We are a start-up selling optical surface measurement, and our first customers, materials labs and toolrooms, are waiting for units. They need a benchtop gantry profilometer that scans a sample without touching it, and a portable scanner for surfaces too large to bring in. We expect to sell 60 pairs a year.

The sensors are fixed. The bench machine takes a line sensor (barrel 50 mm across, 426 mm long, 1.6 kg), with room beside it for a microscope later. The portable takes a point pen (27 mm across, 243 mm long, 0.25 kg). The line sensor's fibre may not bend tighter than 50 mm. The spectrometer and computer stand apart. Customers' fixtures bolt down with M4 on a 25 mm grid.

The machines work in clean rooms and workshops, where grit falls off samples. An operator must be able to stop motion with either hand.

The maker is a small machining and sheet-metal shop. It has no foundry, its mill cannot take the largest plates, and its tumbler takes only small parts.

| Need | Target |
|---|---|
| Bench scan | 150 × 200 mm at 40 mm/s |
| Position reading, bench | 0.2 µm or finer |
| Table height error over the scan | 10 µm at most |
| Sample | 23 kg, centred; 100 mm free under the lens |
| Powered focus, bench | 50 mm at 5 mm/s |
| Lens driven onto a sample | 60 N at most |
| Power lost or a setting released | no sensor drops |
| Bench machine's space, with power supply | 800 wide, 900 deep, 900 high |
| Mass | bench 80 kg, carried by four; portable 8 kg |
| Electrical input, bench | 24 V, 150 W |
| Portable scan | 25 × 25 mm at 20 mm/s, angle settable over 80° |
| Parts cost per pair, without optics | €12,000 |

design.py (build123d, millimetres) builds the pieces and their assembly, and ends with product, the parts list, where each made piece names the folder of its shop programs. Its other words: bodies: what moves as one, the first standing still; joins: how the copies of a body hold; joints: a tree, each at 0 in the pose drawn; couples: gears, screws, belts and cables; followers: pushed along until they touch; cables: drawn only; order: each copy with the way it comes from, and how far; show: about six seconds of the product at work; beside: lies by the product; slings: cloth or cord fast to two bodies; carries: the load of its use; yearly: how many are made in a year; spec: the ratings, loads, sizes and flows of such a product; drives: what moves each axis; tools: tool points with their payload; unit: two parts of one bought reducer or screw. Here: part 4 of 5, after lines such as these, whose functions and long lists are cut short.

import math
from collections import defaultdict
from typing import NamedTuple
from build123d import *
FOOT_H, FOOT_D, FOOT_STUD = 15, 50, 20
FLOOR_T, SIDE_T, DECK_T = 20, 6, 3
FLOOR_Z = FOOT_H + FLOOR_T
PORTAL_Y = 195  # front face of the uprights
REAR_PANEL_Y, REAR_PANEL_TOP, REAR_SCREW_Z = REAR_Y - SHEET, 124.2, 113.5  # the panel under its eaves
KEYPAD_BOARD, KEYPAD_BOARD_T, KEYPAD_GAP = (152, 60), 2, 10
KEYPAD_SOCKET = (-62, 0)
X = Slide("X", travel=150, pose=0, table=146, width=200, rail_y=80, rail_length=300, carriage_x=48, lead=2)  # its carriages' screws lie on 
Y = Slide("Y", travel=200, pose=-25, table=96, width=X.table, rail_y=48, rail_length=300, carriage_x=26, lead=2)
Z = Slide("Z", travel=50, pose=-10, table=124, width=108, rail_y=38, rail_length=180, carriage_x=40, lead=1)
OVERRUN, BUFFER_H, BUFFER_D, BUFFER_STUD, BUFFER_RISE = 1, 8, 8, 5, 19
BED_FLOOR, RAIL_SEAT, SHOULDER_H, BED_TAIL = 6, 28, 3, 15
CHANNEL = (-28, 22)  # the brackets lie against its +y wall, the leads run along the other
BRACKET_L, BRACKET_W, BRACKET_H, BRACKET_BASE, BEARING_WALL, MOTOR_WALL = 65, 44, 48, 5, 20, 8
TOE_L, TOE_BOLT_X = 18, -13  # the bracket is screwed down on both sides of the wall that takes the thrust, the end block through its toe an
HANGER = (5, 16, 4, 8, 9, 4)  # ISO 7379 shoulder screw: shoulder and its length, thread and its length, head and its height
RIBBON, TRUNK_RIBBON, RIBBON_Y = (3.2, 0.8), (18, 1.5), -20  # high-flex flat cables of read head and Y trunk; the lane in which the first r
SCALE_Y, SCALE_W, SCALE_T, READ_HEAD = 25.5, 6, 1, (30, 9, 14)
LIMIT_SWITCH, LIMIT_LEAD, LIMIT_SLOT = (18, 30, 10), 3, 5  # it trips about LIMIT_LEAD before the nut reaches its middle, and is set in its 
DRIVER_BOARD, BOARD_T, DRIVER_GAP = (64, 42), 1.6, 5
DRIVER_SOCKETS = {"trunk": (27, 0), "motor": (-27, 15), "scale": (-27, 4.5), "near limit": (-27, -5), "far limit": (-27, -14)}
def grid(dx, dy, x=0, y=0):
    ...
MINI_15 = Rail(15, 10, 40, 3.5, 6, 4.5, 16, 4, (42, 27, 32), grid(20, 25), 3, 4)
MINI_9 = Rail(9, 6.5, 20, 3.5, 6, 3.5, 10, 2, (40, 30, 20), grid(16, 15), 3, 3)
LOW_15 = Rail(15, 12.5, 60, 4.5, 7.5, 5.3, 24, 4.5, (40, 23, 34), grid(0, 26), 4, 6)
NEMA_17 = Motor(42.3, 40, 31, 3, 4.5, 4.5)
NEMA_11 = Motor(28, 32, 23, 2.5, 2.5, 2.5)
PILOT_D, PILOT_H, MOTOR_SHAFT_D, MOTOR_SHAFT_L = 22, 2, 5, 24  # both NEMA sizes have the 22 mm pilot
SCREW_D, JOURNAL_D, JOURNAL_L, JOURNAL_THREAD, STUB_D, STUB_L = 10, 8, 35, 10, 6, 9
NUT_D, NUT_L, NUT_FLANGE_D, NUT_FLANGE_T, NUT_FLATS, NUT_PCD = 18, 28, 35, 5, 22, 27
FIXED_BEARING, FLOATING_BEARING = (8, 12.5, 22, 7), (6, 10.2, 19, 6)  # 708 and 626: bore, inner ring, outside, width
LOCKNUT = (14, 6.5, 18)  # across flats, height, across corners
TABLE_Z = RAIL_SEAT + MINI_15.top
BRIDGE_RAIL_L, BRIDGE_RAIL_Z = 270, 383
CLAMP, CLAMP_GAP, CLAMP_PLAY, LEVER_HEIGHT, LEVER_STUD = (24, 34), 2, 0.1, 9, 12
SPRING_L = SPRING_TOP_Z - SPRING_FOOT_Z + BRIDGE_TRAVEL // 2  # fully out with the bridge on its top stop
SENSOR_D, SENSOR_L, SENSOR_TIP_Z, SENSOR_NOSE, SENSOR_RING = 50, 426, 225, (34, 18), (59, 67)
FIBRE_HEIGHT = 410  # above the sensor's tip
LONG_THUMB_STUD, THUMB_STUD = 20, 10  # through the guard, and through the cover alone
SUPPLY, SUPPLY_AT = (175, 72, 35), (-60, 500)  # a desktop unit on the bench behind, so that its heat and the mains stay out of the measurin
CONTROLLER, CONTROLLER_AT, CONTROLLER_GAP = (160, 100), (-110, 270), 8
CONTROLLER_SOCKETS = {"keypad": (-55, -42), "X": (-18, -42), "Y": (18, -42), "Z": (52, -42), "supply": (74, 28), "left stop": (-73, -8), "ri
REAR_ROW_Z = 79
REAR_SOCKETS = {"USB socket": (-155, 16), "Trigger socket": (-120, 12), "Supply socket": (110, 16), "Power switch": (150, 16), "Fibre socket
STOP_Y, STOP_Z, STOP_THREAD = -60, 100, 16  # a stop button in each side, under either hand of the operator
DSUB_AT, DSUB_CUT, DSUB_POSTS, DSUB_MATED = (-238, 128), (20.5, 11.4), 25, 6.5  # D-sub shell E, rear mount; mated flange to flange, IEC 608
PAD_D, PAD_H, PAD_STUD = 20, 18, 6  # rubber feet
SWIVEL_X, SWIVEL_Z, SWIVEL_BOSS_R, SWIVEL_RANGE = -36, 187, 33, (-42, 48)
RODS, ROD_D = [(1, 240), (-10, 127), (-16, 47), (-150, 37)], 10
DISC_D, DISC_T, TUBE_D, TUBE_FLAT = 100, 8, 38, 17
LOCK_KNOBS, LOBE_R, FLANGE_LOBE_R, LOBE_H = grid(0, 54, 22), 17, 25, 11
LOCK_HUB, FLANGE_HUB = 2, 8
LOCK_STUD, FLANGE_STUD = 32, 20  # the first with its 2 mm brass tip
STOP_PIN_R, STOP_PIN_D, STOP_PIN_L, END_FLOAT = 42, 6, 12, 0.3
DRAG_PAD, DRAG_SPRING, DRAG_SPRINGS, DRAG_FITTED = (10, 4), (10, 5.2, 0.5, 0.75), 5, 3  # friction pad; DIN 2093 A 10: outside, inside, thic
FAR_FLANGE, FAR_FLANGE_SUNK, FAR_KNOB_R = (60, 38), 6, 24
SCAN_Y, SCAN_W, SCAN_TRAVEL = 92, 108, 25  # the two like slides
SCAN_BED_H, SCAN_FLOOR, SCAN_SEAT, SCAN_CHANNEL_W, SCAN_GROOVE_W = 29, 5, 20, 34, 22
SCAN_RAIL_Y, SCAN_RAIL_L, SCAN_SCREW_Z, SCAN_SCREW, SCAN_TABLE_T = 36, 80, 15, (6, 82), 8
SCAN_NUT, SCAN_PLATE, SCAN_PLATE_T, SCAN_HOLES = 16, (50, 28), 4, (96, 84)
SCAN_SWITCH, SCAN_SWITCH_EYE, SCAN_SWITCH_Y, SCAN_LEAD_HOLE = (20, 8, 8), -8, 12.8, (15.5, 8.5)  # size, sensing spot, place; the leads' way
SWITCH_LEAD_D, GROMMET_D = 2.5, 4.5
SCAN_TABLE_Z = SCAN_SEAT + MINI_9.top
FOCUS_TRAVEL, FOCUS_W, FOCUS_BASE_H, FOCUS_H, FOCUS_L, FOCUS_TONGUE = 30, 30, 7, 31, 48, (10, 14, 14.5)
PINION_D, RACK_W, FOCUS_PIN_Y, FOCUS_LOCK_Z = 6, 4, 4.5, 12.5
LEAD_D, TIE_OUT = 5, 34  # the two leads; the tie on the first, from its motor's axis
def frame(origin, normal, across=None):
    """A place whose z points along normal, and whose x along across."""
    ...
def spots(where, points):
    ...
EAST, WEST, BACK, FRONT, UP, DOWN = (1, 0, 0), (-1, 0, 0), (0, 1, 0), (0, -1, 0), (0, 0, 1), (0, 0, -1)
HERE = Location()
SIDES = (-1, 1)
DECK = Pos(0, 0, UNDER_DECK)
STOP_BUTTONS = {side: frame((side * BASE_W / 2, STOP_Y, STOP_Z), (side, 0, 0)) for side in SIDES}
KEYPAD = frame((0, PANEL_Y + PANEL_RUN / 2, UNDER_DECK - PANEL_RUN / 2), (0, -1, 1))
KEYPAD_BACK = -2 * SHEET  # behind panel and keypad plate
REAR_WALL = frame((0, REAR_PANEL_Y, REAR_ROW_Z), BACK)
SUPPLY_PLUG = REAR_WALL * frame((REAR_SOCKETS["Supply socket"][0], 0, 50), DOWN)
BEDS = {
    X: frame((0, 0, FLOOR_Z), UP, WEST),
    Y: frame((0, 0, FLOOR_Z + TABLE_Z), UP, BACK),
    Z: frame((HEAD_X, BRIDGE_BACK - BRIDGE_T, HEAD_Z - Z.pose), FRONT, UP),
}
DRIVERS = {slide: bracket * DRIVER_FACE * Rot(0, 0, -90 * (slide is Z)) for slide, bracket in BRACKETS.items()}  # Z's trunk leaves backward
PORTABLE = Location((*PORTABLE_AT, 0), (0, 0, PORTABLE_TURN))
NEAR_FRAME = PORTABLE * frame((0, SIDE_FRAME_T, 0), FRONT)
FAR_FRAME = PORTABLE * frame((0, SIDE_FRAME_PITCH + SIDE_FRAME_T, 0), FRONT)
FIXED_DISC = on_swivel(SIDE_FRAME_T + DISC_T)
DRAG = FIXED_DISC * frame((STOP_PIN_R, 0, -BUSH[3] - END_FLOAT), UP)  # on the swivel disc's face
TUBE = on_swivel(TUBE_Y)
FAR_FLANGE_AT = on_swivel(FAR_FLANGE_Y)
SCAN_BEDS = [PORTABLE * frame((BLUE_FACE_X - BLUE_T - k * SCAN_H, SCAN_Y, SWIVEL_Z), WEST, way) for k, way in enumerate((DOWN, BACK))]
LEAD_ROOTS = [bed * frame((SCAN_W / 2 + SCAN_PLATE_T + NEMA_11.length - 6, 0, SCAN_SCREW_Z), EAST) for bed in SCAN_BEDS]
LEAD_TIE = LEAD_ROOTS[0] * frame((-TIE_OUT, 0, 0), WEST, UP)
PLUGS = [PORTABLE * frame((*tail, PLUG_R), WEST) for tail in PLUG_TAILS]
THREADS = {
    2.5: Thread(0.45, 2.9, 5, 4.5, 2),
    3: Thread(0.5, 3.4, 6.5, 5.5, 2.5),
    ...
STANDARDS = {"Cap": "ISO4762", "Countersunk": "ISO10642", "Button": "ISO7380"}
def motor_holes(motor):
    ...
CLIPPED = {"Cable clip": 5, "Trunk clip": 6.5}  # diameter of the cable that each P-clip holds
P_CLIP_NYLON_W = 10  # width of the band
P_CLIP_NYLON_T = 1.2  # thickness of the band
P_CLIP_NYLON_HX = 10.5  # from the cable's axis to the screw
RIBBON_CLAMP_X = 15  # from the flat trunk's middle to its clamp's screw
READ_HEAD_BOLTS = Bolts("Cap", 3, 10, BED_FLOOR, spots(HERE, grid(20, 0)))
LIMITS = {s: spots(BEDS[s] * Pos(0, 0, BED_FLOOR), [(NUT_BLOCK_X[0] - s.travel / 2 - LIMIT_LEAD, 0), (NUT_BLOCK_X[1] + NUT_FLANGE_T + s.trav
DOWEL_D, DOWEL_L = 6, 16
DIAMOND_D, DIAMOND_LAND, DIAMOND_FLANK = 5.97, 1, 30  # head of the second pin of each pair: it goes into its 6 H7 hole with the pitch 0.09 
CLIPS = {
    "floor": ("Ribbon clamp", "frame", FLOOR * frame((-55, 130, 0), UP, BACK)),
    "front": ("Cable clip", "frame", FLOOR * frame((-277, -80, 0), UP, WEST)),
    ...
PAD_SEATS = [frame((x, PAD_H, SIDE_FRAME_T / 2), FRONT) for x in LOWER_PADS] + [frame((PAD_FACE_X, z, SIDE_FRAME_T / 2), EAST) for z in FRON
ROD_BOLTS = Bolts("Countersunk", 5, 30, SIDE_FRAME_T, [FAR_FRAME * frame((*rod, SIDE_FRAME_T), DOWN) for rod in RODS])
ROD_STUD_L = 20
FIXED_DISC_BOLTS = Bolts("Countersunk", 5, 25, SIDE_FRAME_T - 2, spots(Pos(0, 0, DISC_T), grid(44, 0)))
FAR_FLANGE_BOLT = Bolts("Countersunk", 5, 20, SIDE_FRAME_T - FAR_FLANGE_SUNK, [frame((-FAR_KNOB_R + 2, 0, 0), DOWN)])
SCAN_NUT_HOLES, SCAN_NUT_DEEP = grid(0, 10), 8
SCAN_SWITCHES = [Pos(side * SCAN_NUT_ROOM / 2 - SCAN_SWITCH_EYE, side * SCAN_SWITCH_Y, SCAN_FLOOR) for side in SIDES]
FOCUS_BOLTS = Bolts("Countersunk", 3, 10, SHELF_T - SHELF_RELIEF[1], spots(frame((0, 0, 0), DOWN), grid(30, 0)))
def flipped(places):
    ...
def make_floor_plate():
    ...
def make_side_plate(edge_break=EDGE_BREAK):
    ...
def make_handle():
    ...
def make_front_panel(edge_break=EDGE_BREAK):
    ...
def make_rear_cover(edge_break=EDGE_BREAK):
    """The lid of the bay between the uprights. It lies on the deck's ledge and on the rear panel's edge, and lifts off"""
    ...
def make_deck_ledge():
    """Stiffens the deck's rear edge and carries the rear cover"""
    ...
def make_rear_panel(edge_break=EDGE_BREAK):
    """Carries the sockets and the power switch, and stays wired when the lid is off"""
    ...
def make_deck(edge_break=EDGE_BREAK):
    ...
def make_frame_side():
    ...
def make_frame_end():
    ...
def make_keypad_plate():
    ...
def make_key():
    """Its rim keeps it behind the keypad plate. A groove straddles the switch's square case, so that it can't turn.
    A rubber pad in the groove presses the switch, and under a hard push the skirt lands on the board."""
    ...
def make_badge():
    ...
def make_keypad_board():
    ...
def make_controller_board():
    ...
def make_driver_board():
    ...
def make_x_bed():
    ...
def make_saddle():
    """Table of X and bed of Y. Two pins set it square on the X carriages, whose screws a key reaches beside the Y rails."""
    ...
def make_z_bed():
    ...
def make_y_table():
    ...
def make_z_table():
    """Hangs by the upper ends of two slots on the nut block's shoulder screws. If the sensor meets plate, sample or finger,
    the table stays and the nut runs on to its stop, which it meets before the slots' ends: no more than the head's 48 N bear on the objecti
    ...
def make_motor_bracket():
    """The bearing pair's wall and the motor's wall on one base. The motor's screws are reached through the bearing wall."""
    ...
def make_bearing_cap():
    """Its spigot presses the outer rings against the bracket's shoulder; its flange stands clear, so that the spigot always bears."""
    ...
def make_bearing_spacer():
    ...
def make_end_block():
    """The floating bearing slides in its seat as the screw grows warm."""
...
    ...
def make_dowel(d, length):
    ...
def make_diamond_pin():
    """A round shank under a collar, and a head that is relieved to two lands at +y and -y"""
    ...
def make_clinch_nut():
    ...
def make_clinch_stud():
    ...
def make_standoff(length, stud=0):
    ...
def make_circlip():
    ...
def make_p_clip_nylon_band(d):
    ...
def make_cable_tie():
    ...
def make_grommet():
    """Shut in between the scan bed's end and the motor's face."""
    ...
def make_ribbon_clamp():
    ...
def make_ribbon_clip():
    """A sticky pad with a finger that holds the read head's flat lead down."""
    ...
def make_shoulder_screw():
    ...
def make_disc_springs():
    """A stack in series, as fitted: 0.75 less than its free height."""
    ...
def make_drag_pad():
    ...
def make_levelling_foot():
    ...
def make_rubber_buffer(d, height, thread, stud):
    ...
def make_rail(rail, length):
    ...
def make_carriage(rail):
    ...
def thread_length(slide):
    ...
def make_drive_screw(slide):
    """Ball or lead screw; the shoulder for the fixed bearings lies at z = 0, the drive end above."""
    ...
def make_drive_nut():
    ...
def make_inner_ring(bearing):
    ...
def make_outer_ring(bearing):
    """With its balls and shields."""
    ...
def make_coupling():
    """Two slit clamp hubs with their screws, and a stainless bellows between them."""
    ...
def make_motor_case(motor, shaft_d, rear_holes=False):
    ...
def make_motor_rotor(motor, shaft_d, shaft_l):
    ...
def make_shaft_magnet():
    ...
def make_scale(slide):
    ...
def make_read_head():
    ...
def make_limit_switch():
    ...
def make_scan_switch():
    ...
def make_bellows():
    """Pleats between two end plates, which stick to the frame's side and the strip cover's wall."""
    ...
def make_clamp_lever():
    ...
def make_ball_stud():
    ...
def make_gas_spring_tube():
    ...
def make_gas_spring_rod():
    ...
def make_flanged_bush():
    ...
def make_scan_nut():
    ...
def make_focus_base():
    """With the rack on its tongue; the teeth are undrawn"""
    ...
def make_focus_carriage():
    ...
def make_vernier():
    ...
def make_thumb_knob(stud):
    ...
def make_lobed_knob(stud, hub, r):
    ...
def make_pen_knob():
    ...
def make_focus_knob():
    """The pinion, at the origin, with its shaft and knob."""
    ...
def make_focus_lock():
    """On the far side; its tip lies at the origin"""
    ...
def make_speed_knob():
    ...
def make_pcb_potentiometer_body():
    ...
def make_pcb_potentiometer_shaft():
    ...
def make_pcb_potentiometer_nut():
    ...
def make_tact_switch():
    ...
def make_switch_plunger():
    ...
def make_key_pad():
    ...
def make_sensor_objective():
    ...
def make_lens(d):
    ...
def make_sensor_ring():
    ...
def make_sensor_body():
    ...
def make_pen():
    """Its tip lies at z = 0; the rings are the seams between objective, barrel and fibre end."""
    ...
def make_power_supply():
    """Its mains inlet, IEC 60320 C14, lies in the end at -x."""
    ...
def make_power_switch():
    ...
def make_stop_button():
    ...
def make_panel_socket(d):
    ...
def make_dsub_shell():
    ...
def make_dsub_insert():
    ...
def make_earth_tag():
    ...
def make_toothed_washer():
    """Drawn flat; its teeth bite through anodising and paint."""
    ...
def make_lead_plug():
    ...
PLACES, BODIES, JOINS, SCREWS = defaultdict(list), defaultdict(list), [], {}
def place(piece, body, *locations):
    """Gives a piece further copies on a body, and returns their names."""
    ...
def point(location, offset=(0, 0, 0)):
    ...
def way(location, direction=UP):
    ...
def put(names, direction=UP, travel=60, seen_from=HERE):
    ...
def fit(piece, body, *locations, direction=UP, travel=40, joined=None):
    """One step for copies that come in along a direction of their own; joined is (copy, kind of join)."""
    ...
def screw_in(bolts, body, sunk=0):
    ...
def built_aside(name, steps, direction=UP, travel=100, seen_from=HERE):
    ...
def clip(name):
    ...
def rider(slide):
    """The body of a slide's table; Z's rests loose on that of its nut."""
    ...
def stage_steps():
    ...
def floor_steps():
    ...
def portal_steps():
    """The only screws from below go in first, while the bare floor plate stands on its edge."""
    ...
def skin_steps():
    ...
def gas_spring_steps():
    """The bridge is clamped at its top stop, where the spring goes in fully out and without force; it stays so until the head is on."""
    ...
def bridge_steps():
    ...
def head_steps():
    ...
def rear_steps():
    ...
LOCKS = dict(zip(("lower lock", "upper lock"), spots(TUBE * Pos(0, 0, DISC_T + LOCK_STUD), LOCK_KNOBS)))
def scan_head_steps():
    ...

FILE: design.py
def portable_steps():
    def pads(side_frame):
        return [fit("Rubber foot", "frame", *(side_frame * spot for spot in PAD_SEATS[k:k + 2])) for k in (0, 2)]

    rods = spots(NEAR_FRAME, RODS)
    steps = [
        fit("Near frame", "frame", NEAR_FRAME),
        *pads(NEAR_FRAME),
        fit("Rod stud M5x20", "frame", *(rod * frame((0, 0, -ROD_STUD_L / 2), DOWN) for rod in rods)),
        fit("Cross rod", "frame", *rods, direction=DOWN),
        fit("Fixed disc", "frame", FIXED_DISC, direction=DOWN),
        screw_in(FIXED_DISC_BOLTS.on(FIXED_DISC), "frame"),
        fit("Swivel bush", "frame", *flipped([FIXED_DISC]), joined=("Fixed disc-1", "press")),
        fit("Stop pin", "frame", FIXED_DISC * frame((-STOP_PIN_R, 0, DISC_T), DOWN), joined=("Fixed disc-1", "press")),
        fit("Disc springs", "frame", DRAG * Pos(0, 0, DRAG_PAD[1]), direction=DOWN),
        fit("Drag pad", "frame", DRAG, direction=DOWN),
        *built_aside("scan head", scan_head_steps(), DOWN, 250, TUBE),
        *built_aside("far side", [
            fit("Far frame", "frame", FAR_FRAME),
            *pads(FAR_FRAME),
            *clip("upper lead"),
            *clip("lower lead"),
            fit("Far flange", "frame", FAR_FLANGE_AT),
            screw_in(FAR_FLANGE_BOLT.on(FAR_FLANGE_AT), "frame"),
            fit("Swivel bush", "frame", FAR_FLANGE_AT * Pos(0, 0, DISC_T), joined=("Far flange-1", "press")),
        ], DOWN, 60, FAR_FRAME),
        screw_in(ROD_BOLTS, "frame"),
        fit("Flange knob", "frame", FAR_FRAME * frame((SWIVEL_X + FAR_KNOB_R, SWIVEL_Z, 0), DOWN)),
        *[fit("Lock knob", name, where * Rot(0, 0, turn)) for (name, where), turn in zip(LOCKS.items(), (35, -5))],
    ]
    JOINS.append(["Pen clamp-1", "Pen-1", "clamp"])
    return [*built_aside("portable", steps, EAST, 200), put(place("Lead plug", "frame", *PLUGS)), {"put": place("Cable tie", "swivel", LEAD_TIE), "in_place": "tied"}]


ORDER = portal_steps() + floor_steps() + stage_steps() + bridge_steps() + gas_spring_steps() + skin_steps() + head_steps() + rear_steps() + portable_steps()


# ---------------------------------------------------------------- cables

def run(body, where, *stations):
    """Stations of a cable on one body: each a point and the cable's direction there, in the axes of a place."""
    return [[body, point(where, offset), way(where, Vector(direction).normalized())] for offset, direction in stations]


def cable(d, *runs, colour="black"):
    return {"d": d, "finish": f"{colour} rubber", "through": [station for stations in runs for station in stations]}


def through_clip(name, direction):
    """Straight through the clip's eye, the way that lies nearest to direction."""
    kind, body, where = CLIPS[name]
    x, z = (P_CLIP_NYLON_HX, CLIPPED[kind] / 2 + P_CLIP_NYLON_T) if kind in CLIPPED else (RIBBON_CLAMP_X, TRUNK_RIBBON[1] / 2)
    sense = 1 if Vector(way(where, BACK)).dot(Vector(direction)) > 0 else -1
    return run(body, where, *(((x, end * sense * P_CLIP_NYLON_W / 2, z), (0, sense, 0)) for end in SIDES))


def into_controller(socket, *approach):
    """Comes down on one of the controller's upright sockets."""
    x, y = (a + b for a, b in zip(CONTROLLER_AT, CONTROLLER_SOCKETS[socket]))
    return run("frame", HERE, *approach, ((x, y, FLOOR_Z + CONTROLLER_GAP + BOARD_T), DOWN))


def at_driver(slide, fixed, name, *stations):
    """Stations before a socket's mouth on a slide's driver board: each is how far outward and how far above the mouth, and a direction in the board's axes."""
    across, up = DRIVER_SOCKETS[name]
    return run(fixed, DRIVERS[slide], *(((math.copysign(DRIVER_BOARD[0] / 2 - 1 + out, across), up, BOARD_T + 0.9 + above), direction) for out, above, direction in stations))


def slide_leads(slide, fixed):
    """Motor, limit switches and read head, each to its plug on the driver board. Three of them share the groove beside the bracket."""
    bed, groove, tail = BEDS[slide], CHANNEL[0] + 3, slide.half + BRACKET_L

    def plug(socket):
        return at_driver(slide, fixed, socket, (11, -11, UP), (0, 0, EAST))

    def home(socket, level):
        round_motor = [((tail + 30 - 1.4 * level, groove - 4, 40), UP)] if slide is Z else []
        return run(fixed, bed, ((slide.half - 6, groove, level), EAST), ((tail + 3, groove, level), EAST), *round_motor) + plug(socket)

    leads = [cable(2.5, run(fixed, DRIVERS[slide], ((-NEMA_17.side / 2, 8, -20), WEST)), plug("motor"))]
    for socket, switch, level in zip(("far limit", "near limit"), LIMITS[slide], (BED_FLOOR + 1.5, BED_FLOOR + 4.5)):
        leads.append(cable(2.5, run(fixed, switch, ((0, -LIMIT_SWITCH[1] / 2, level - BED_FLOOR), FRONT), ((10, groove, level - BED_FLOOR), EAST)), home(socket, level)))
    # The read head's flat lead is taped across the table's underside, then rolls between two clips at a radius of 23 times its thickness.
    half = RIBBON[1] / 2
    high, low, back = TABLE_Z - half, BED_FLOOR + half, slide.pose / 2 - slide.travel / 4 - 5
    crossing = run(rider(slide), bed * Pos(slide.pose, 0, 0), ((13, SCALE_Y - READ_HEAD[1] / 2, high), FRONT), ((13, RIBBON_Y + 4, high), FRONT), ((9, RIBBON_Y, high), WEST), ((-4, RIBBON_Y, high), WEST))
    loop = run(fixed, bed, ((back, RIBBON_Y, high), WEST), ((back - (high - low) / 2, RIBBON_Y, (high + low) / 2), DOWN), ((back, RIBBON_Y, low), EAST), ((slide.travel / 2 + 20, RIBBON_Y, low), EAST),
               ((slide.half - TOE_L, groove, BED_FLOOR + 8), EAST))
    return leads + [cable(RIBBON[1], crossing, loop, home("scale", BED_FLOOR + 8))]


def from_driver(slide, fixed):
    return at_driver(slide, fixed, "trunk", (0, 0, EAST))


def rear_socket(name, depth=16, across=0, direction=DOWN):
    return run("frame", REAR_WALL, ((REAR_SOCKETS[name][0] + across, 0, -depth), direction))


def supply_wires():
    """From the desktop unit to its socket; then plus through the power switch, minus straight to the controller, and the screen to the floor plate."""
    x, y = (a + b for a, b in zip(CONTROLLER_AT, CONTROLLER_SOCKETS["supply"]))
    z, inlet = FLOOR_Z + CONTROLLER_GAP + BOARD_T + 1, REAR_SOCKETS["Supply socket"][0]
    return [
        cable(6, run("frame", Pos(*SUPPLY_AT), ((SUPPLY[0] / 2, 0, SUPPLY[2] / 2), EAST)), run("frame", HERE, ((inlet - 10, 465, 40), (1, -3, 2))), run("frame", SUPPLY_PLUG, ((0, 0, 0), UP))),
        cable(2.5, rear_socket("Supply socket", across=4), run("frame", HERE, ((inlet + 20, 318, REAR_ROW_Z), EAST)), rear_socket("Power switch", 20, -4, UP), colour="red"),
        cable(2.5, rear_socket("Power switch", 20, 4), run("frame", HERE, ((inlet + 15, y + 2.5, 52), (-3, 0, -1)), ((x, y + 2.5, z), WEST)), colour="red"),
        cable(2.5, rear_socket("Supply socket", across=-4), run("frame", HERE, ((inlet - 35, y - 2.5, 55), WEST), ((x, y - 2.5, z), WEST))),
        cable(2.5, rear_socket("Supply socket"), run("frame", HERE, ((inlet - 2, 315, 74), (0, -2, -1)), ((inlet - 6, 284, 42), (0, -3, -1))), run("frame", PLACES["Earth tag"][0], ((16, 0, 2), WEST)), colour="green"),
    ]


def trunk_cables():
    """One screened 14-core cable from each driver to the controller. Z's hangs in a loop behind the bridge.
    Y's bends on every scan line: it is a high-flex flat cable that rolls between two clamps under the saddle, at a radius of 14 times its thickness."""
    d, t, lane = CLIPPED["Trunk clip"], TRUNK_RIBBON[1], CLIPS["floor"][2].position.Y + RIBBON_CLAMP_X
    high, low = FLOOR_Z + TABLE_Z - t / 2, FLOOR_Z + t / 2
    return [
        cable(d, from_driver(X, "frame"), run("frame", HERE, ((-250, -56, 52), (3, 0, -2)), ((-230, -31, 39), BACK)), through_clip("side", BACK),
              into_controller("X", ((-215, 135, 38.5), (1, 1, 0)), ((-128, 202, 72), BACK))),
        cable(t, from_driver(Y, "X"), run("X", HERE, ((-80, 240, 100), FRONT), ((-88, 175, high), FRONT)), through_clip("saddle", EAST),
              run("frame", HERE, ((0, lane, high), EAST), (((high - low) / 2, lane, (high + low) / 2), DOWN), ((0, lane, low), WEST)), through_clip("floor", WEST),
              into_controller("Y", ((-92, 175, 50), BACK), ((-92, 207, 66), BACK))),
        cable(d, from_driver(Z, "bridge"),
              run("bridge", HERE, ((20, 184, 615), (-1, 0, -2)), ((-20, 183, 572), (-1, 0, -1)), ((-50, 181, 527), DOWN), ((-32, 178, 485), (1, 0, -1.5)), ((10, 177, 412), (1, 0, -1))),
              through_clip("bridge", EAST), run("bridge", HERE, ((140, 185, 350), EAST)),
              run("frame", HERE, ((208, 203, 384), EAST), ((243, 203, 340), DOWN), ((249, 201, 235), DOWN)), through_clip("upright", DOWN),
              into_controller("Z", ((246, 201, 120), DOWN), ((205, 182, 38.5), WEST), ((-12, 172, 38.5), WEST), ((-56, 204, 70), (-1, 6, 0)))),
    ]


def panel_cables():
    keypad = run("frame", KEYPAD, ((*KEYPAD_SOCKET, KEYPAD_BACK - KEYPAD_GAP - KEYPAD_BOARD_T), DOWN))
    left, right = (run("frame", STOP_BUTTONS[side], ((0, 0, -34), DOWN)) for side in SIDES)
    return [
        cable(5, keypad, run("frame", HERE, ((-130, -150, 50), WEST), ((-245, -125, 38), (-2, 1, 0))), through_clip("front", BACK),
              into_controller("keypad", ((-288, 90, 38), BACK), ((-245, 152, 38), (2, 1, 0)), ((-205, 173, 42), (1, 1, 0.5)), ((-170, 206, 68), (1, 3, 0)))),
        cable(3, run("frame", DECK, ((*DSUB_AT, -4), DOWN)), into_controller("accessory", ((-212, 160, 85), BACK), ((-200, 272, 66), (1, 1, 0)))),
        cable(4, left, into_controller("left stop", ((-245, -35, STOP_Z), BACK), ((-245, 60, 90), BACK), ((-214, 185, 62), BACK), ((-200, 248, 64), (1, 1, 0)))),
        cable(4, right, into_controller("right stop", ((240, -30, 75), (0, 1, -1)), ((235, 40, 37), BACK), ((225, 130, 37), (-1, 4, 0)), ((170, 182, 46), (-1, 1, 0)), ((100, 225, 37), (-3, 1, 0)), ((-15, 255, 66), WEST))),
        cable(4, rear_socket("USB socket"), into_controller("USB")),
        cable(3, rear_socket("Trigger socket"), into_controller("trigger")),
    ]


def fibre():
    """Hangs free from the sensor's boot to one clip at the foot of the right upright, in bends of 50 mm radius or more."""
    lane = PORTAL_Y + 29
    return cable(5, run("head", Pos(0, 0, SENSOR_TIP_Z + FIBRE_HEIGHT), ((0, SENSOR_D / 2 + 8, 0), BACK), ((-10, 125, 0), BACK), ((-10, 155, 0), BACK)),
                 run("bridge", HERE, ((-10, lane + 4, 555), DOWN), ((-40, lane, 455), DOWN)),
                 run("frame", HERE, ((60, lane, 375), EAST), ((175, lane + 4, 385), EAST), ((246, lane + 9, 310), DOWN), ((246, lane + 9, 255), DOWN)), through_clip("fibre", DOWN),
                 run("frame", HERE, ((245, lane + 58, REAR_ROW_Z - 4), BACK), ((REAR_SOCKETS["Fibre socket"][0], REAR_PANEL_Y - 16, REAR_ROW_Z), BACK)))


def scan_switch_leads(bed, fixed, side):
    """Both leave through the motor plate and join the motor's lead, which lies on the given side."""
    (y, z), end = SCAN_LEAD_HOLE, SCAN_W / 2 + SCAN_PLATE_T
    root, leads = end + NEMA_11.length - 6, []
    for k, switch in zip(SIDES, SCAN_SWITCHES):
        round_motor = [((root + 2, k * y, z), EAST), ((root + 10, k * (y - 8), z), (0, -k, 0)), ((root + 10, side * (y - 8), z + 2), (0, side, 0))] if k != side else [((root - 12, k * y, z), EAST)]
        leads.append(cable(SWITCH_LEAD_D, run(fixed, bed * switch, ((SCAN_SWITCH[0] / 2, k * 2, z - SCAN_FLOOR), EAST)),
                           run(fixed, bed, ((end - 8, k * y, z), EAST), ((end + 4, k * y, z), EAST), *round_motor, ((root + 3 * (k != side), side * (y + 9), SCAN_SCREW_Z - 2), (-0.5 * (k != side), side, 0.5)))))
    return leads

def portable_leads():
    """Each hangs in a bight that is long enough for the swivel, and is gripped on the far frame."""
    first, second = (run("frame", plug, ((0, 0, 0), UP)) for plug in PLUGS)
    onward = way(PORTABLE, EAST)
    return [
        cable(LEAD_D, run("swivel", LEAD_ROOTS[0], ((-NEMA_11.side / 2, 0, 0), WEST), ((-TIE_OUT, 0, 0), WEST)), run("frame", PORTABLE, ((-95, 188, 82), (0, 4, -1)), ((-74, 208, 76), EAST), ((-49, 193, 80), (1, -1, 0))), through_clip("upper lead", onward),
              run("frame", PORTABLE, ((14, 205, 68), (0, 2, -1)), ((14, 290, 3), BACK), ((0, 335, 8), (-1, 1, 0)), ((-65, 340, 8), WEST)), first),
        cable(LEAD_D, run("scan Y", LEAD_ROOTS[1], ((NEMA_11.side / 2, 0, 0), EAST)), run("frame", PORTABLE, ((-112, 200, 115), (0, 1, -1)), ((-82, 236, 50), (2, 0, -1)), ((-48, 200, 52), (1, -2, 0))), through_clip("lower lead", onward),
              run("frame", PORTABLE, ((16, 205, 46), (0, 2, -1)), ((22, 275, 3), BACK), ((12, 352, 5), (-1, 2, 0)), ((-50, 382, 8), WEST)), second),
    ]


CABLES = [
    *supply_wires(), *trunk_cables(), *panel_cables(), fibre(),
    *slide_leads(X, "frame"), *slide_leads(Y, "X"), *slide_leads(Z, "bridge"), *portable_leads(),
    *scan_switch_leads(SCAN_BEDS[0], "swivel", -1), *scan_switch_leads(SCAN_BEDS[1], "scan Y", 1),
]


def copies(piece, shape):
    return [location * shape for location in PLACES[piece]]


if __name__ == "__main__":
    assembly = Compound(children=[
        *copies("Floor plate", make_floor_plate()),  # Floor plate
        *copies("Levelling foot", make_levelling_foot()),  # Levelling foot
        *copies("Power supply", make_power_supply()),  # Power supply
        *copies("Standoff M3x8", make_standoff(CONTROLLER_GAP, 6)),  # Standoff M3x8
        *copies("Controller board", make_controller_board()),  # Controller board
        *copies("Toothed washer", make_toothed_washer()),  # Toothed washer
        *copies("Earth tag", make_earth_tag()),  # Earth tag
        *copies("Cable clip", make_p_clip_nylon_band(CLIPPED["Cable clip"])),  # Cable clip
        *copies("Trunk clip", make_p_clip_nylon_band(CLIPPED["Trunk clip"])),  # Trunk clip
        *copies("Ribbon clamp", make_ribbon_clamp()),  # Ribbon clamp
        *copies("Ribbon clip", make_ribbon_clip()),  # Ribbon clip
        *copies("Dowel 6x16", make_dowel(DOWEL_D, DOWEL_L)),  # Dowel 6x16
        *copies("Diamond pin", make_diamond_pin()),  # Diamond pin
        *copies("X bed", make_x_bed()),  # X bed
        *copies("Long rail", make_rail(MINI_15, X.rail_length)),  # Long rail
        *copies("Carriage", make_carriage(MINI_15)),  # Carriage
        *copies("X scale", make_scale(X)),  # X scale
        *copies("Limit switch", make_limit_switch()),  # Limit switch
        *copies("Motor bracket", make_motor_bracket()),  # Motor bracket
        *copies("Fixed bearing outer ring", make_outer_ring(FIXED_BEARING)),  # Fixed bearing outer ring
        *copies("Fixed bearing inner ring", make_inner_ring(FIXED_BEARING)),  # Fixed bearing inner ring
        *copies("Bearing cap", make_bearing_cap()),  # Bearing cap
        *copies("Ball screw", make_drive_screw(X)),  # Ball screw
        *copies("Ball screw nut", make_drive_nut()),  # Ball screw nut
        *copies("Nut block", make_nut_block()),  # Nut block
        *copies("Bearing spacer", make_bearing_spacer()),  # Bearing spacer
        *copies("Locknut M8x1", make_bearing_locknut()),  # Locknut M8x1
        *copies("Coupling", make_coupling()),  # Coupling
        *copies("Stepper motor", make_motor_case(NEMA_17, MOTOR_SHAFT_D, rear_holes=True)),  # Stepper motor
        *copies("Stepper rotor", make_motor_rotor(NEMA_17, MOTOR_SHAFT_D, MOTOR_SHAFT_L)),  # Stepper rotor
        *copies("Shaft magnet", make_shaft_magnet()),  # Shaft magnet
        *copies("Standoff M3x5", make_standoff(DRIVER_GAP, 4)),  # Standoff M3x5
        *copies("Driver board", make_driver_board()),  # Driver board
        *copies("Floating bearing outer ring", make_outer_ring(FLOATING_BEARING)),  # Floating bearing outer ring
        *copies("Floating bearing inner ring", make_inner_ring(FLOATING_BEARING)),  # Floating bearing inner ring
        *copies("Circlip", make_circlip()),  # Circlip
        *copies("End block", make_end_block()),  # End block
        *copies("Buffer", make_rubber_buffer(BUFFER_D, BUFFER_H, 3, BUFFER_STUD)),  # Buffer
        *copies("Saddle", make_saddle()),  # Saddle
        *copies("Read head", make_read_head()),  # Read head
        *copies("Y scale", make_scale(Y)),  # Y scale
        *copies("Y table", make_y_table()),  # Y table
        *copies("Cover arm", make_cover_arm()),  # Cover arm
        *copies("Left upright", make_left_upright()),  # Left upright
        *copies("Right upright", make_right_upright()),  # Right upright
        *copies("End plate", make_end_plate()),  # End plate
        *copies("Cross bar", make_cross_bar()),  # Cross bar
        *copies("Gas spring tube", make_gas_spring_tube()),  # Gas spring tube
        *copies("Gas spring rod", make_gas_spring_rod()),  # Gas spring rod
        *copies("Ball stud", make_ball_stud()),  # Ball stud
        *copies("Spring bracket", make_spring_bracket()),  # Spring bracket
        *copies("Spring anchor", make_spring_anchor()),  # Spring anchor
        *copies("Side plate", make_side_plate()),  # Side plate
        *copies("Handle", make_handle()),  # Handle
        *copies("Front panel", make_front_panel()),  # Front panel
        *copies("Clinch nut M3", make_clinch_nut()),  # Clinch nut M3
        *copies("Clinch stud M3x10", make_clinch_stud()),  # Clinch stud M3x10
        *copies("Keypad plate", make_keypad_plate()),  # Keypad plate
        *copies("Standoff M3x10", make_standoff(KEYPAD_GAP)),  # Standoff M3x10
        *copies("Keypad board", make_keypad_board()),  # Keypad board
        *copies("Tact switch", make_tact_switch()),  # Tact switch
        *copies("Switch plunger", make_switch_plunger()),  # Switch plunger
        *copies("Key", make_key()),  # Key
        *copies("Key pad", make_key_pad()),  # Key pad
        *copies("Potentiometer", make_pcb_potentiometer_body()),  # Potentiometer
        *copies("Potentiometer shaft", make_pcb_potentiometer_shaft()),  # Potentiometer shaft
        *copies("Potentiometer nut", make_pcb_potentiometer_nut()),  # Potentiometer nut
        *copies("Speed knob", make_speed_knob()),  # Speed knob
        *copies("Badge", make_badge()),  # Badge
        *copies("Deck", make_deck()),  # Deck
        *copies("Deck ledge", make_deck_ledge()),  # Deck ledge
        *copies("Frame side", make_frame_side()),  # Frame side
        *copies("Frame end", make_frame_end()),  # Frame end
        *copies("Accessory socket", make_dsub_shell()),  # Accessory socket
        *copies("Accessory socket insert", make_dsub_insert()),  # Accessory socket insert
        *copies("Jack post", make_standoff(DSUB_MATED - DECK_T, 6)),  # Jack post
        *copies("Strip cover", make_strip_cover()),  # Strip cover
        *copies("Bellows", make_bellows()),  # Bellows
        *copies("Pedestal", make_pedestal()),  # Pedestal
        *copies("Sample plate", make_sample_plate()),  # Sample plate
        *copies("Bridge rail", make_rail(LOW_15, BRIDGE_RAIL_L)),  # Bridge rail
        *copies("Bridge carriage", make_carriage(LOW_15)),  # Bridge carriage
        *copies("Rail clamp", make_rail_clamp()),  # Rail clamp
        *copies("Clamp lever", make_clamp_lever()),  # Clamp lever
        *copies("Bridge plate", make_bridge_plate()),  # Bridge plate
        *copies("Rail stop", make_rail_stop()),  # Rail stop
        *copies("Travel limiter", make_travel_limiter()),  # Travel limiter
        *copies("Z bed", make_z_bed()),  # Z bed
        *copies("Short rail", make_rail(MINI_15, Z.rail_length)),  # Short rail
        *copies("Z scale", make_scale(Z)),  # Z scale
        *copies("Lead screw", make_drive_screw(Z)),  # Lead screw
        *copies("Lead screw nut", make_drive_nut()),  # Lead screw nut
        *copies("Nut stop", make_nut_stop()),  # Nut stop
        *copies("Z table", make_z_table()),  # Z table
        *copies("Shoulder screw", make_shoulder_screw()),  # Shoulder screw
        *copies("Cheek", make_cheek()),  # Cheek
        *copies("Sensor plate", make_sensor_plate()),  # Sensor plate
        *copies("Sensor clamp", make_sensor_clamp()),  # Sensor clamp
        *copies("Stop collar", make_stop_collar()),  # Stop collar
        *copies("Sensor body", make_sensor_body()),  # Sensor body
        *copies("Sensor ring", make_sensor_ring()),  # Sensor ring
        *copies("Sensor objective", make_sensor_objective()),  # Sensor objective
        *copies("Sensor lens", make_lens(SENSOR_NOSE[0] - 8)),  # Sensor lens
        *copies("Left cover", make_left_cover()),  # Left cover
        *copies("Top bar", make_top_bar()),  # Top bar
        *copies("Vent bar", make_vent_bar()),  # Vent bar
        *copies("Right cover", make_right_cover()),  # Right cover
        *copies("Cover face", make_cover_face()),  # Cover face
        *copies("Clamp guard", make_clamp_guard()),  # Clamp guard
        *copies("Long thumb knob", make_thumb_knob(LONG_THUMB_STUD)),  # Long thumb knob
        *copies("Thumb knob", make_thumb_knob(THUMB_STUD)),  # Thumb knob
        *copies("Rear panel", make_rear_panel()),  # Rear panel
        *copies("Supply socket", make_panel_socket(16)),  # Supply socket
        *copies("Supply plug", make_lead_plug()),  # Supply plug
        *copies("Power switch", make_power_switch()),  # Power switch
        *copies("Stop button", make_stop_button()),  # Stop button
        *copies("Panel nut M16", make_nut(16, 19, 3)),  # Panel nut M16
        *copies("USB socket", make_panel_socket(16)),  # USB socket
        *copies("Trigger socket", make_panel_socket(12)),  # Trigger socket
        *copies("Panel nut M12", make_nut(12, 15, 3)),  # Panel nut M12
        *copies("Fibre socket", make_panel_socket(12)),  # Fibre socket
        *copies("Rear cover", make_rear_cover()),  # Rear cover
        *copies("Near frame", make_near_frame()),  # Near frame
        *copies("Rubber foot", make_rubber_buffer(PAD_D, PAD_H, 5, PAD_STUD)),  # Rubber foot
        *copies("Rod stud M5x20", make_rod_stud()),  # Rod stud M5x20
        *copies("Cross rod", make_cross_rod()),  # Cross rod
        *copies("Fixed disc", make_fixed_disc()),  # Fixed disc
        *copies("Swivel bush", make_flanged_bush()),  # Swivel bush
        *copies("Stop pin", make_dowel(STOP_PIN_D, STOP_PIN_L)),  # Stop pin
        *copies("Disc springs", make_disc_springs()),  # Disc springs
        *copies("Drag pad", make_drag_pad()),  # Drag pad
        *copies("Focus shelf", make_focus_shelf()),  # Focus shelf
        *copies("Focus slide", make_focus_base()),  # Focus slide
        *copies("Focus carriage", make_focus_carriage()),  # Focus carriage
        *copies("Focus vernier", make_vernier()),  # Focus vernier
        *copies("Focus knob", make_focus_knob()),  # Focus knob
        *copies("Pen bracket", make_pen_bracket()),  # Pen bracket
        *copies("Swivel tube", make_swivel_tube()),  # Swivel tube
        *copies("Swivel disc", make_swivel_disc()),  # Swivel disc
        *copies("Blue cover", make_blue_cover()),  # Blue cover
        *copies("Scan bed", make_scan_bed()),  # Scan bed
        *copies("Scan rail", make_rail(MINI_9, SCAN_RAIL_L)),  # Scan rail
        *copies("Scan carriage", make_carriage(MINI_9)),  # Scan carriage
        *copies("Scan motor plate", make_scan_motor_plate()),  # Scan motor plate
        *copies("Grommet", make_grommet()),  # Grommet
        *copies("Scan motor", make_motor_case(NEMA_11, SCAN_SCREW[0])),  # Scan motor
        *copies("Scan screw", make_motor_rotor(NEMA_11, *SCAN_SCREW)),  # Scan screw
        *copies("Scan nut", make_scan_nut()),  # Scan nut
        *copies("Scan switch", make_scan_switch()),  # Scan switch
        *copies("Scan table", make_scan_table()),  # Scan table
        *copies("Focus lock", make_focus_lock()),  # Focus lock
        *copies("Pen clamp", make_pen_clamp()),  # Pen clamp
        *copies("Pen", make_pen()),  # Pen
        *copies("Pen lens", make_lens(15)),  # Pen lens
        *copies("Pen collar", make_pen_collar()),  # Pen collar
        *copies("Pen knob", make_pen_knob()),  # Pen knob
        *copies("Far frame", make_far_frame()),  # Far frame
        *copies("Far flange", make_far_flange()),  # Far flange
        *copies("Flange knob", make_lobed_knob(FLANGE_STUD, FLANGE_HUB, FLANGE_LOBE_R)),  # Flange knob
        *copies("Lock knob", make_lobed_knob(LOCK_STUD, LOCK_HUB, LOBE_R)),  # Lock knob
        *copies("Lead plug", make_lead_plug()),  # Lead plug
        *copies("Cable tie", make_cable_tie()),  # Cable tie
        *copies("Button screw M2.5x8", make_screw("Button", 2.5, 8)),  # Button screw M2.5x8
        *copies("Button screw M3x6", make_screw("Button", 3, 6)),  # Button screw M3x6
        *copies("Button screw M3x8", make_screw("Button", 3, 8)),  # Button screw M3x8
        *copies("Button screw M3x10", make_screw("Button", 3, 10)),  # Button screw M3x10
        *copies("Button screw M4x8", make_screw("Button", 4, 8)),  # Button screw M4x8
        *copies("Button screw M4x16", make_screw("Button", 4, 16)),  # Button screw M4x16
        *copies("Cap screw M2.5x6", make_screw("Cap", 2.5, 6)),  # Cap screw M2.5x6
        *copies("Cap screw M2.5x10", make_screw("Cap", 2.5, 10)),  # Cap screw M2.5x10
        *copies("Cap screw M3x4", make_screw("Cap", 3, 4)),  # Cap screw M3x4
        *copies("Cap screw M3x5", make_screw("Cap", 3, 5)),  # Cap screw M3x5
        *copies("Cap screw M3x6", make_screw("Cap", 3, 6)),  # Cap screw M3x6
        *copies("Cap screw M3x8", make_screw("Cap", 3, 8)),  # Cap screw M3x8
        *copies("Cap screw M3x10", make_screw("Cap", 3, 10)),  # Cap screw M3x10
        *copies("Cap screw M3x12", make_screw("Cap", 3, 12)),  # Cap screw M3x12
        *copies("Cap screw M3x16", make_screw("Cap", 3, 16)),  # Cap screw M3x16
        *copies("Cap screw M4x10", make_screw("Cap", 4, 10)),  # Cap screw M4x10
        *copies("Cap screw M4x12", make_screw("Cap", 4, 12)),  # Cap screw M4x12
        *copies("Cap screw M4x16", make_screw("Cap", 4, 16)),  # Cap screw M4x16
        *copies("Cap screw M4x20", make_screw("Cap", 4, 20)),  # Cap screw M4x20
        *copies("Cap screw M4x30", make_screw("Cap", 4, 30)),  # Cap screw M4x30
        *copies("Cap screw M4x35", make_screw("Cap", 4, 35)),  # Cap screw M4x35
        *copies("Cap screw M4x55", make_screw("Cap", 4, 55)),  # Cap screw M4x55
        *copies("Cap screw M5x16", make_screw("Cap", 5, 16)),  # Cap screw M5x16
        *copies("Cap screw M5x30", make_screw("Cap", 5, 30)),  # Cap screw M5x30
        *copies("Cap screw M6x8", make_screw("Cap", 6, 8)),  # Cap screw M6x8
        *copies("Cap screw M6x16", make_screw("Cap", 6, 16)),  # Cap screw M6x16
        *copies("Cap screw M6x50", make_screw("Cap", 6, 50)),  # Cap screw M6x50
        *copies("Cap screw M8x25", make_screw("Cap", 8, 25)),  # Cap screw M8x25
        *copies("Countersunk screw M3x10", make_screw("Countersunk", 3, 10)),  # Countersunk screw M3x10
        *copies("Countersunk screw M3x12", make_screw("Countersunk", 3, 12)),  # Countersunk screw M3x12
        *copies("Countersunk screw M4x16", make_screw("Countersunk", 4, 16)),  # Countersunk screw M4x16
        *copies("Countersunk screw M5x16", make_screw("Countersunk", 5, 16)),  # Countersunk screw M5x16
        *copies("Countersunk screw M5x20", make_screw("Countersunk", 5, 20)),  # Countersunk screw M5x20
        *copies("Countersunk screw M5x25", make_screw("Countersunk", 5, 25)),  # Countersunk screw M5x25
        *copies("Countersunk screw M5x30", make_screw("Countersunk", 5, 30)),  # Countersunk screw M5x30
    ])


# ---------------------------------------------------------------- product

ALUMINIUM, SKIN = "aluminium 6061-T6", "aluminium 5052-H32"
BLACK, POWDER, BLUE, BARE = "#2b2b2d anodised aluminium", "#38383a paint", "#0b62c8 anodised aluminium", "aluminium"


def made(material, finish, *names):
    return {name: {"folder": name.lower().replace(" ", "_"), "material": material, "finish": finish} for name in names}


def bought(name, material, finish, grams, *threads):
    return {"bought": name, "material": material, "finish": finish, "grams": grams, **({"threads": list(threads)} if threads else {})}


def thread(male, d, start, end, pitch=None):
    return {"male": male, "d": d, "pitch": pitch or THREADS[d].pitch, "from": list(start), "to": list(end)}


def stud(d, length, pitch=None):
    return thread(True, d, (0, 0, 0), (0, 0, -length), pitch)


def threads_at(places, d, depth):
    return [thread(False, d, point(spot), point(spot, (0, 0, -depth))) for spot in places]


def carriage_threads(rail):
    return threads_at(spots(Pos(0, 0, rail.top), rail.holes), rail.thread, rail.deep)


def screw_threads(slide):
    return stud(SCREW_D, thread_length(slide), slide.lead), thread(True, JOURNAL_D, (0, 0, JOURNAL_L - JOURNAL_THREAD), (0, 0, JOURNAL_L), 1)


def nut_thread(slide):
    return thread(False, SCREW_D, (0, 0, NUT_FLANGE_T), (0, 0, NUT_FLANGE_T - NUT_L), slide.lead)


GUIDE = "profile rail and carriage miniature 15, standard, preloaded, 4.61 kN"
BRIDGE_GUIDE = "profile rail and carriage 15, low, short block, 270 long, 5.35 kN"
SCAN_GUIDE = "profile rail and carriage miniature 9, long, 80 long, 2.55 kN"
BALL_SCREW = "ball screw and nut 10 x 2, ground, preloaded, 2.4 kN"
LEAD_SCREW = "lead screw 10 x 1 with anti-backlash nut, self-locking"
STEPPER = "NEMA stepper motor 17, 42 x 40, single shaft 5 with its rear end flush, 0.42 N m, 1.5 A"
SCAN_STEPPER = "lead screw stepper motor NEMA 11, 28 x 32, 0.06 N m, 0.67 A, screw 6 x 1 with sprung anti-backlash block nut"
ANGULAR = "angular contact ball bearing 708, 8 x 22 x 7, paired"
GAS_SPRING = f"gas spring 6/15, stroke 190, length {SPRING_L}, 115 N, ball sockets"  # 115 to 132 N over the bridge's travel, against 117 N of bridge and head
SENSOR = "chromatic confocal line sensor head 50 x 426, 192 points, passive, on a fibre bundle"
POINT_PEN = "chromatic confocal point pen 27 x 243, passive"
POTENTIOMETER = "PCB potentiometer 9 mm, 10k linear, M7 bush, D shaft 15"
FOCUS_SLIDE = "rack and pinion dovetail stage 30 x 68, travel 30, 19 mm a turn, with a friction brake that holds 15 N, scale and vernier"  # carriage, clamp and pen weigh 5 N
TACT_SWITCH = "tactile switch 6 x 6 x 5, surface mount, 3.5 N"
DSUB = "D-sub socket, shell E, 9 pins, rear mount"

PIECES = {
    **made(ALUMINIUM, BLACK, "Floor plate", "Handle", "X bed", "Saddle", "Y table", "Z bed", "Z table", "Motor bracket", "Bearing cap", "End block", "Nut block", "Cover arm",
           "Strip cover", "Pedestal", "Sample plate", "Left upright", "Right upright", "Cross bar", "End plate", "Bridge plate", "Rail clamp", "Travel limiter", "Rail stop",
           "Spring bracket", "Spring anchor", "Cheek", "Sensor plate", "Sensor clamp", "Stop collar", "Top bar", "Vent bar", "Clamp guard", "Near frame", "Far frame", "Cross rod", "Fixed disc",
           "Swivel disc", "Swivel tube", "Far flange", "Scan bed", "Scan table", "Scan motor plate", "Pen bracket", "Focus shelf", "Pen clamp", "Pen collar"),
    **made(ALUMINIUM, BLUE, "Frame side", "Frame end", "Blue cover"),
    **made(SKIN, POWDER, "Side plate", "Front panel", "Rear cover", "Rear panel", "Deck", "Deck ledge", "Keypad plate", "Cover face", "Left cover", "Right cover"),
    **made(SKIN, BARE, "Badge"),
    **made("stainless steel 303", "stainless steel", "Bearing spacer"),
    **made("ABS", "white plastic", "Key"),
    **made("ABS", "black plastic", "Nut stop"),
    **made("FR4", "green plastic", "Controller board", "Driver board", "Keypad board"),
    **{piece: {"bought": f"{STANDARDS[head]} M{d}x{length}", "finish": "stainless steel" if d < 3 or d == 4 and head == "Cap" else "blackened steel"} for piece, (head, d, length) in SCREWS.items()},
    "Rod stud M5x20": {"bought": "ISO4026 M5x20"},
    "Locknut M8x1": bought("bearing locknut M8 x 1, 14 square x 6.5, with set screw and brass pad", "steel C35", "blackened steel", 7, thread(False, JOURNAL_D, (0, 0, 0), (0, 0, LOCKNUT[1]), 1)),
    "Dowel 6x16": {"bought": "ISO2338 6x16"},
    "Diamond pin": bought(f"diamond locating pin, hardened and ground, press-fit shank 6 m6 x 7, collar 10 x 2, head {DIAMOND_D} x 6 with {DIAMOND_LAND} mm lands", "tool steel O1", "ground steel", 3.5),
    "Stop pin": bought("hardened dowel pin 6 m6 x 12, steel, ISO 8734", "bearing steel", "ground steel", 2.6),
    "Key pad": bought("self-adhesive rubber bumper 6 x 1.5", "rubber NR", "black rubber", 0.05),
    "Clinch nut M3": {"bought": "CLINCH M3"},
    "Clinch stud M3x10": {"bought": "STUD M3x10"},
    "Toothed washer": bought("toothed lock washer M4, DIN 6797 A, 4.3 x 8 x 0.5", "spring steel", "zinc steel", 0.1),
    "Floating bearing outer ring": {"bought": "BEARING 626"},
    "Floating bearing inner ring": {"bought": "BEARING 626"},
    "Fixed bearing outer ring": bought(ANGULAR, "bearing steel", "ground steel", 8),
    "Fixed bearing inner ring": bought(ANGULAR, "bearing steel", "ground steel", 4),
    "Circlip": bought("external circlip DIN 471, 6 x 0.7", "spring steel", "blackened steel", 0.1),
    "Standoff M3x5": bought("male-female hexagon standoff M3 x 5 + 4", "brass", "brass", 1, stud(3, 4), thread(False, 3, (0, 0, DRIVER_GAP), (0, 0, 1))),
    "Standoff M3x8": bought("male-female hexagon standoff M3 x 8 + 6", "brass", "brass", 1.7, stud(3, 6), thread(False, 3, (0, 0, CONTROLLER_GAP), (0, 0, 2))),
    "Standoff M3x10": bought("hexagon standoff M3 x 10, tapped through", "brass", "brass", 1.6, thread(False, 3, (0, 0, 0), (0, 0, KEYPAD_GAP))),
    "Jack post": bought("low D-sub jack post M3 x 3.5", "brass", "nickel", 1, stud(3, 6)),
    "Cable clip": bought("nylon P-clip 5 mm, 10 wide, M4, black", "PA6", "black plastic", 0.6),
    "Trunk clip": bought("nylon P-clip 6.5 mm, 10 wide, M4, black", "PA6", "black plastic", 0.7),
    "Cable tie": bought("cable tie 2.5 wide, black", "PA6", "black plastic", 0.1),
    "Grommet": bought("rubber sleeve grommet 2.5 x 4.5 x 4", "rubber NR", "black rubber", 0.05),
    "Ribbon clamp": bought("flat cable clamp for 18 x 1.5, M4, black", "PA6", "black plastic", 0.7),
    "Ribbon clip": bought("self-adhesive flat cable clip 8 x 7 x 2", "PA6", "white plastic", 0.1),
    "Shoulder screw": bought("shoulder screw 5 x 16, M4, ground, ISO 7379", "alloy steel 42CrMo4", "ground steel", 5, stud(HANGER[2], HANGER[3])),
    "Disc springs": bought("stack of 5 disc springs in series, DIN 2093 A 10 x 5.2 x 0.5, free 3.75, 265 N at 3.0", "spring steel", "blackened steel", 1.1),
    "Drag pad": bought("friction pad 10 x 4, moulded brake lining", "bakelite", "brown plastic", 0.6),
    "Scan switch": bought("miniature inductive limit switch 8 x 8 x 20, 2 mm on all metals, NPN normally closed, 24 V 10 mA, with a 3-core lead", "ABS", "black plastic", 4),
    "Levelling foot": bought("levelling foot M10 x 20, 50 across, with rubber pad", "zinc steel", "black rubber", 70, thread(True, 10, (0, 0, FOOT_H), (0, 0, FOOT_H + FOOT_STUD))),
    "Buffer": bought("rubber buffer 8 x 8, stud M3", "rubber NR", "black rubber", 1, stud(3, BUFFER_STUD)),
    "Rubber foot": bought("rubber buffer foot 20 x 18, stud M5", "rubber NR", "dark grey rubber", 12, stud(5, PAD_STUD)),
    "Long rail": bought(GUIDE, "bearing steel", "ground steel", 318),
    "Short rail": bought(GUIDE, "bearing steel", "ground steel", 191),
    "Carriage": bought(GUIDE, "bearing steel", "ground steel", 59, *carriage_threads(MINI_15)),
    "Bridge rail": bought(BRIDGE_GUIDE, "bearing steel", "ground steel", 338),
    "Bridge carriage": bought(BRIDGE_GUIDE, "bearing steel", "ground steel", 90, *carriage_threads(LOW_15)),
    "Scan rail": bought(SCAN_GUIDE, "bearing steel", "ground steel", 30),
    "Scan carriage": bought(SCAN_GUIDE, "bearing steel", "ground steel", 26, *carriage_threads(MINI_9)),
    "Ball screw": bought(BALL_SCREW, "bearing steel", "bright steel", 195, *screw_threads(X)),
    "Ball screw nut": bought(BALL_SCREW, "bearing steel", "grey steel", 49, nut_thread(X)),
    "Lead screw": bought(LEAD_SCREW, "stainless steel 303", "bright steel", 125, *screw_threads(Z)),
    "Lead screw nut": bought(LEAD_SCREW, "phosphor bronze", "bronze", 52, nut_thread(Z)),
    "Coupling": bought("bellows coupling 19 x 24, bores 5 and 6, clamp hubs, 1 N m", "stainless steel 304", "stainless steel", 16),
    "Stepper motor": bought(STEPPER, "laminated steel", "black paint", 230, *threads_at(motor_holes(NEMA_17) + [frame((0, 0, -NEMA_17.length), DOWN) * spot for spot in motor_holes(NEMA_17)], 3, NEMA_17.deep)),
    "Stepper rotor": bought(STEPPER, "stainless steel 303", "ground steel", 70),
    "Shaft magnet": {"bought": "MAGNET 6x2"},  # magnetised across its diameter
    **{f"{slide.name} scale": bought(f"linear encoder tape scale 6 wide, 20 um pitch, {slide.travel + READ_HEAD[0]} long, self-adhesive", "stainless steel 304", "gold", round(slide.travel / 20)) for slide in BEDS},
    "Read head": bought("optical linear encoder read head, 0.1 um, 5 V 100 mA", "zinc", "aluminium", 12, *threads_at(READ_HEAD_BOLTS.at, 3, 5)),
    "Limit switch": bought("flat inductive limit switch with slotted holes, 5 mm on all metals, NPN normally closed, 24 V 10 mA", "ABS", "yellow plastic", 12),
    "Bellows": bought("pleated way cover bellows 302 x 17, 15 folds, 26 closed to 190 open", "fabric", "black fabric", 70),
    "Clamp lever": bought("adjustable clamping lever M5 x 10 with 2 mm brass tip, lever 45 mm, zinc", "zinc", "dark grey paint", 33, stud(5, LEVER_STUD)),
    "Gas spring tube": bought(GAS_SPRING, "mild steel S235", "black paint", 120),
    "Gas spring rod": bought(GAS_SPRING, "steel C35", "blackened steel", 65),
    "Ball stud": bought(GAS_SPRING, "zinc steel", "zinc steel", 6, stud(6, 10)),
    "Thumb knob": bought("knurled thumb knob 26, stud M4 x 10", "PA6", "grey plastic", 8, stud(4, THUMB_STUD)),
    "Long thumb knob": bought("knurled thumb knob 26, stud M4 x 20", "PA6", "grey plastic", 9, stud(4, LONG_THUMB_STUD)),
    "Sensor body": bought(SENSOR, "aluminium", "aluminium", 1330),
    "Sensor ring": bought(SENSOR, "aluminium", BLUE, 10),
    "Sensor objective": bought(SENSOR, "aluminium", "aluminium", 258),
    "Sensor lens": bought(SENSOR, "glass", "clear", 2),
    "Tact switch": bought(TACT_SWITCH, "PA6", "black plastic", 0.2),
    "Switch plunger": bought(TACT_SWITCH, "acetal (POM)", "grey plastic", 0.05),
    "Potentiometer": bought(POTENTIOMETER, "zinc steel", "zinc steel", 3.4, thread(True, 7, (0, 0, 10.5), (0, 0, 15), 0.75)),
    "Potentiometer shaft": bought(POTENTIOMETER, "aluminium", "aluminium", 1.1),
    "Potentiometer nut": bought(POTENTIOMETER, "nickel brass", "nickel", 0.7, thread(False, 7, (0, 0, 11.6), (0, 0, 13.6), 0.75)),
    "Speed knob": bought("control knob 17, for a 6 mm D shaft", "ABS", "black plastic", 3),
    "Power supply": bought("desktop power supply 24 V 160 W, 6.7 A, 175 x 72 x 35, IEC C14 inlet, earthed, fused and short-circuit proof", "PC V0", "black plastic", 660),
    "Supply socket": bought("circular power connector M16, 3 pins, 24 V 10 A, panel socket", "brass", "nickel", 20, stud(16, 16, 1), thread(True, 16, (0, 0, 2), (0, 0, 10), 0.75)),
    "Supply plug": bought("circular power plug M16, 3 pins, 24 V 10 A, keyed, with coupling nut and boot", "PA6", "black plastic", 25, thread(False, 16, (0, 0, 48), (0, 0, 40), 0.75)),
    "Power switch": bought("round rocker switch, M16 thread, 24 V 10 A", "PA6 V0", "black plastic", 8, stud(16, 12, 1)),
    "Earth tag": bought("ring terminal M4, earth", "copper", "tin", 1),
    "Stop button": bought("emergency stop button 16 mm, 30 mm head, twist release, 2 NC, 24 V 3 A", "PA6", "red plastic", 22, stud(16, 12, 1)),
    "USB socket": bought("panel USB-B socket, M16 thread", "brass", "nickel", 18, stud(16, 16, 1)),
    "Trigger socket": bought("circular connector M12, 4 pins, panel socket", "brass", "nickel", 14, stud(12, 16, 1)),
    "Fibre socket": bought("optical fibre bundle bulkhead adapter, M12 thread", "brass", "nickel", 14, stud(12, 16, 1)),
    **{f"Panel nut M{d}": bought(f"panel nut M{d} x 1", "brass", "nickel", d / 5, thread(False, d, (0, 0, 0), (0, 0, 3), 1)) for d in (12, 16)},
    "Accessory socket": bought(DSUB, "zinc steel", "nickel", 6, *threads_at(spots(HERE, grid(DSUB_POSTS, 0)), 3, 4)),
    "Accessory socket insert": bought(DSUB, "PBT-GF30", "#3d8be0 plastic", 1),
    "Swivel bush": bought("flanged bush 12 x 14 x 9, bronze and PTFE", "bronze", "bronze", 4),
    "Lock knob": bought("three-lobed knob 34, stud M6 x 30 with 2 mm brass tip", "PA6", "dark grey plastic", 18, stud(6, LOCK_STUD)),
    "Flange knob": bought("three-lobed knob 50, stud M6 x 20", "PA6", "dark grey plastic", 26, stud(6, FLANGE_STUD)),
    "Scan motor": bought(SCAN_STEPPER, "laminated steel", "black paint", 85, *threads_at(motor_holes(NEMA_11), NEMA_11.thread, NEMA_11.deep)),
    "Scan screw": bought(SCAN_STEPPER, "stainless steel 303", "bright steel", 38, thread(True, SCAN_SCREW[0], (0, 0, 5), (0, 0, SCAN_SCREW[1]))),
    "Scan nut": bought(SCAN_STEPPER, "phosphor bronze", "bronze", 46, *threads_at([frame((SCAN_NUT / 2, 0, 0), EAST)], SCAN_SCREW[0], SCAN_NUT),
                       *threads_at(spots(Pos(0, 0, SCAN_TABLE_Z - SCAN_SCREW_Z), SCAN_NUT_HOLES), 3, SCAN_NUT_DEEP)),
    "Focus slide": bought(FOCUS_SLIDE, "aluminium", "aluminium", 70, *threads_at(FOCUS_BOLTS.at, 3, 6)),
    "Focus carriage": bought(FOCUS_SLIDE, "aluminium", BLACK, 65, *threads_at(spots(Pos(0, 0, FOCUS_H), grid(30, 0)), 3, 6), *threads_at([frame((0, FOCUS_W / 2, FOCUS_LOCK_Z), BACK)], 3, 7)),
    "Focus vernier": bought(FOCUS_SLIDE, "aluminium", "aluminium", 0.2),
    "Focus knob": bought(FOCUS_SLIDE, "stainless steel 303", "chrome", 18),
    "Focus lock": bought("knurled thumb screw M3 x 12", "stainless steel 303", "blackened steel", 4, thread(True, 3, (0, 0, 0), (0, 0, 12))),
    "Pen": bought(POINT_PEN, "aluminium", BLACK, 247),
    "Pen lens": bought(POINT_PEN, "glass", "#b5562a plastic", 1),
    "Lead plug": bought("circular cable plug 22, 8 pins, keyed, with boot", "PA6", "black plastic", 25),
    "Pen knob": bought("fluted knob 38, stud M5 x 30", "aluminium", "black plastic", 30, stud(5, 30)),
}


def slide_joint(name, on, where, limits, direction=EAST, **more):
    return {"name": name, "type": "slide", "on": on, "moves": name, "at": point(where), "axis": way(where, direction), "range": list(limits), **more}


def hinge(name, on, where, **more):
    return {"name": name, "type": "hinge", "on": on, "moves": name, "at": point(where), "axis": way(where), **more}


def lock(name, on, where, d):
    """A clamp screw, drawn tight. A quarter turn frees it; it can be screwed right out, but its range ends there"""
    return {**hinge(name, on, where, range=[0, 90]), "type": "screw", "pitch": THREADS[d].pitch}


MOTOR_SLIDES = ((X, "frame", "Ball screw-1", "Ball screw nut-1"), (Y, "X", "Ball screw-2", "Ball screw nut-2"), (Z, "bridge", "Lead screw-1", "Lead screw nut-1"))
SCAN_SLIDES = (("scan Y", "swivel", SCAN_BEDS[0]), ("scan X", "scan Y", SCAN_BEDS[1]))
HAND_LOCKS = ("left lever", "right lever", *LOCKS, "focus lock")


def thrust(torque, lead, efficiency):
    return round(2 * math.pi * torque * efficiency / lead * 1000)


product = {
    "name": "Benchtop gantry profilometer, with its portable scanner",
    "yearly": 60,
    "pieces": PIECES,
    "bodies": dict(BODIES),
    "joins": JOINS,
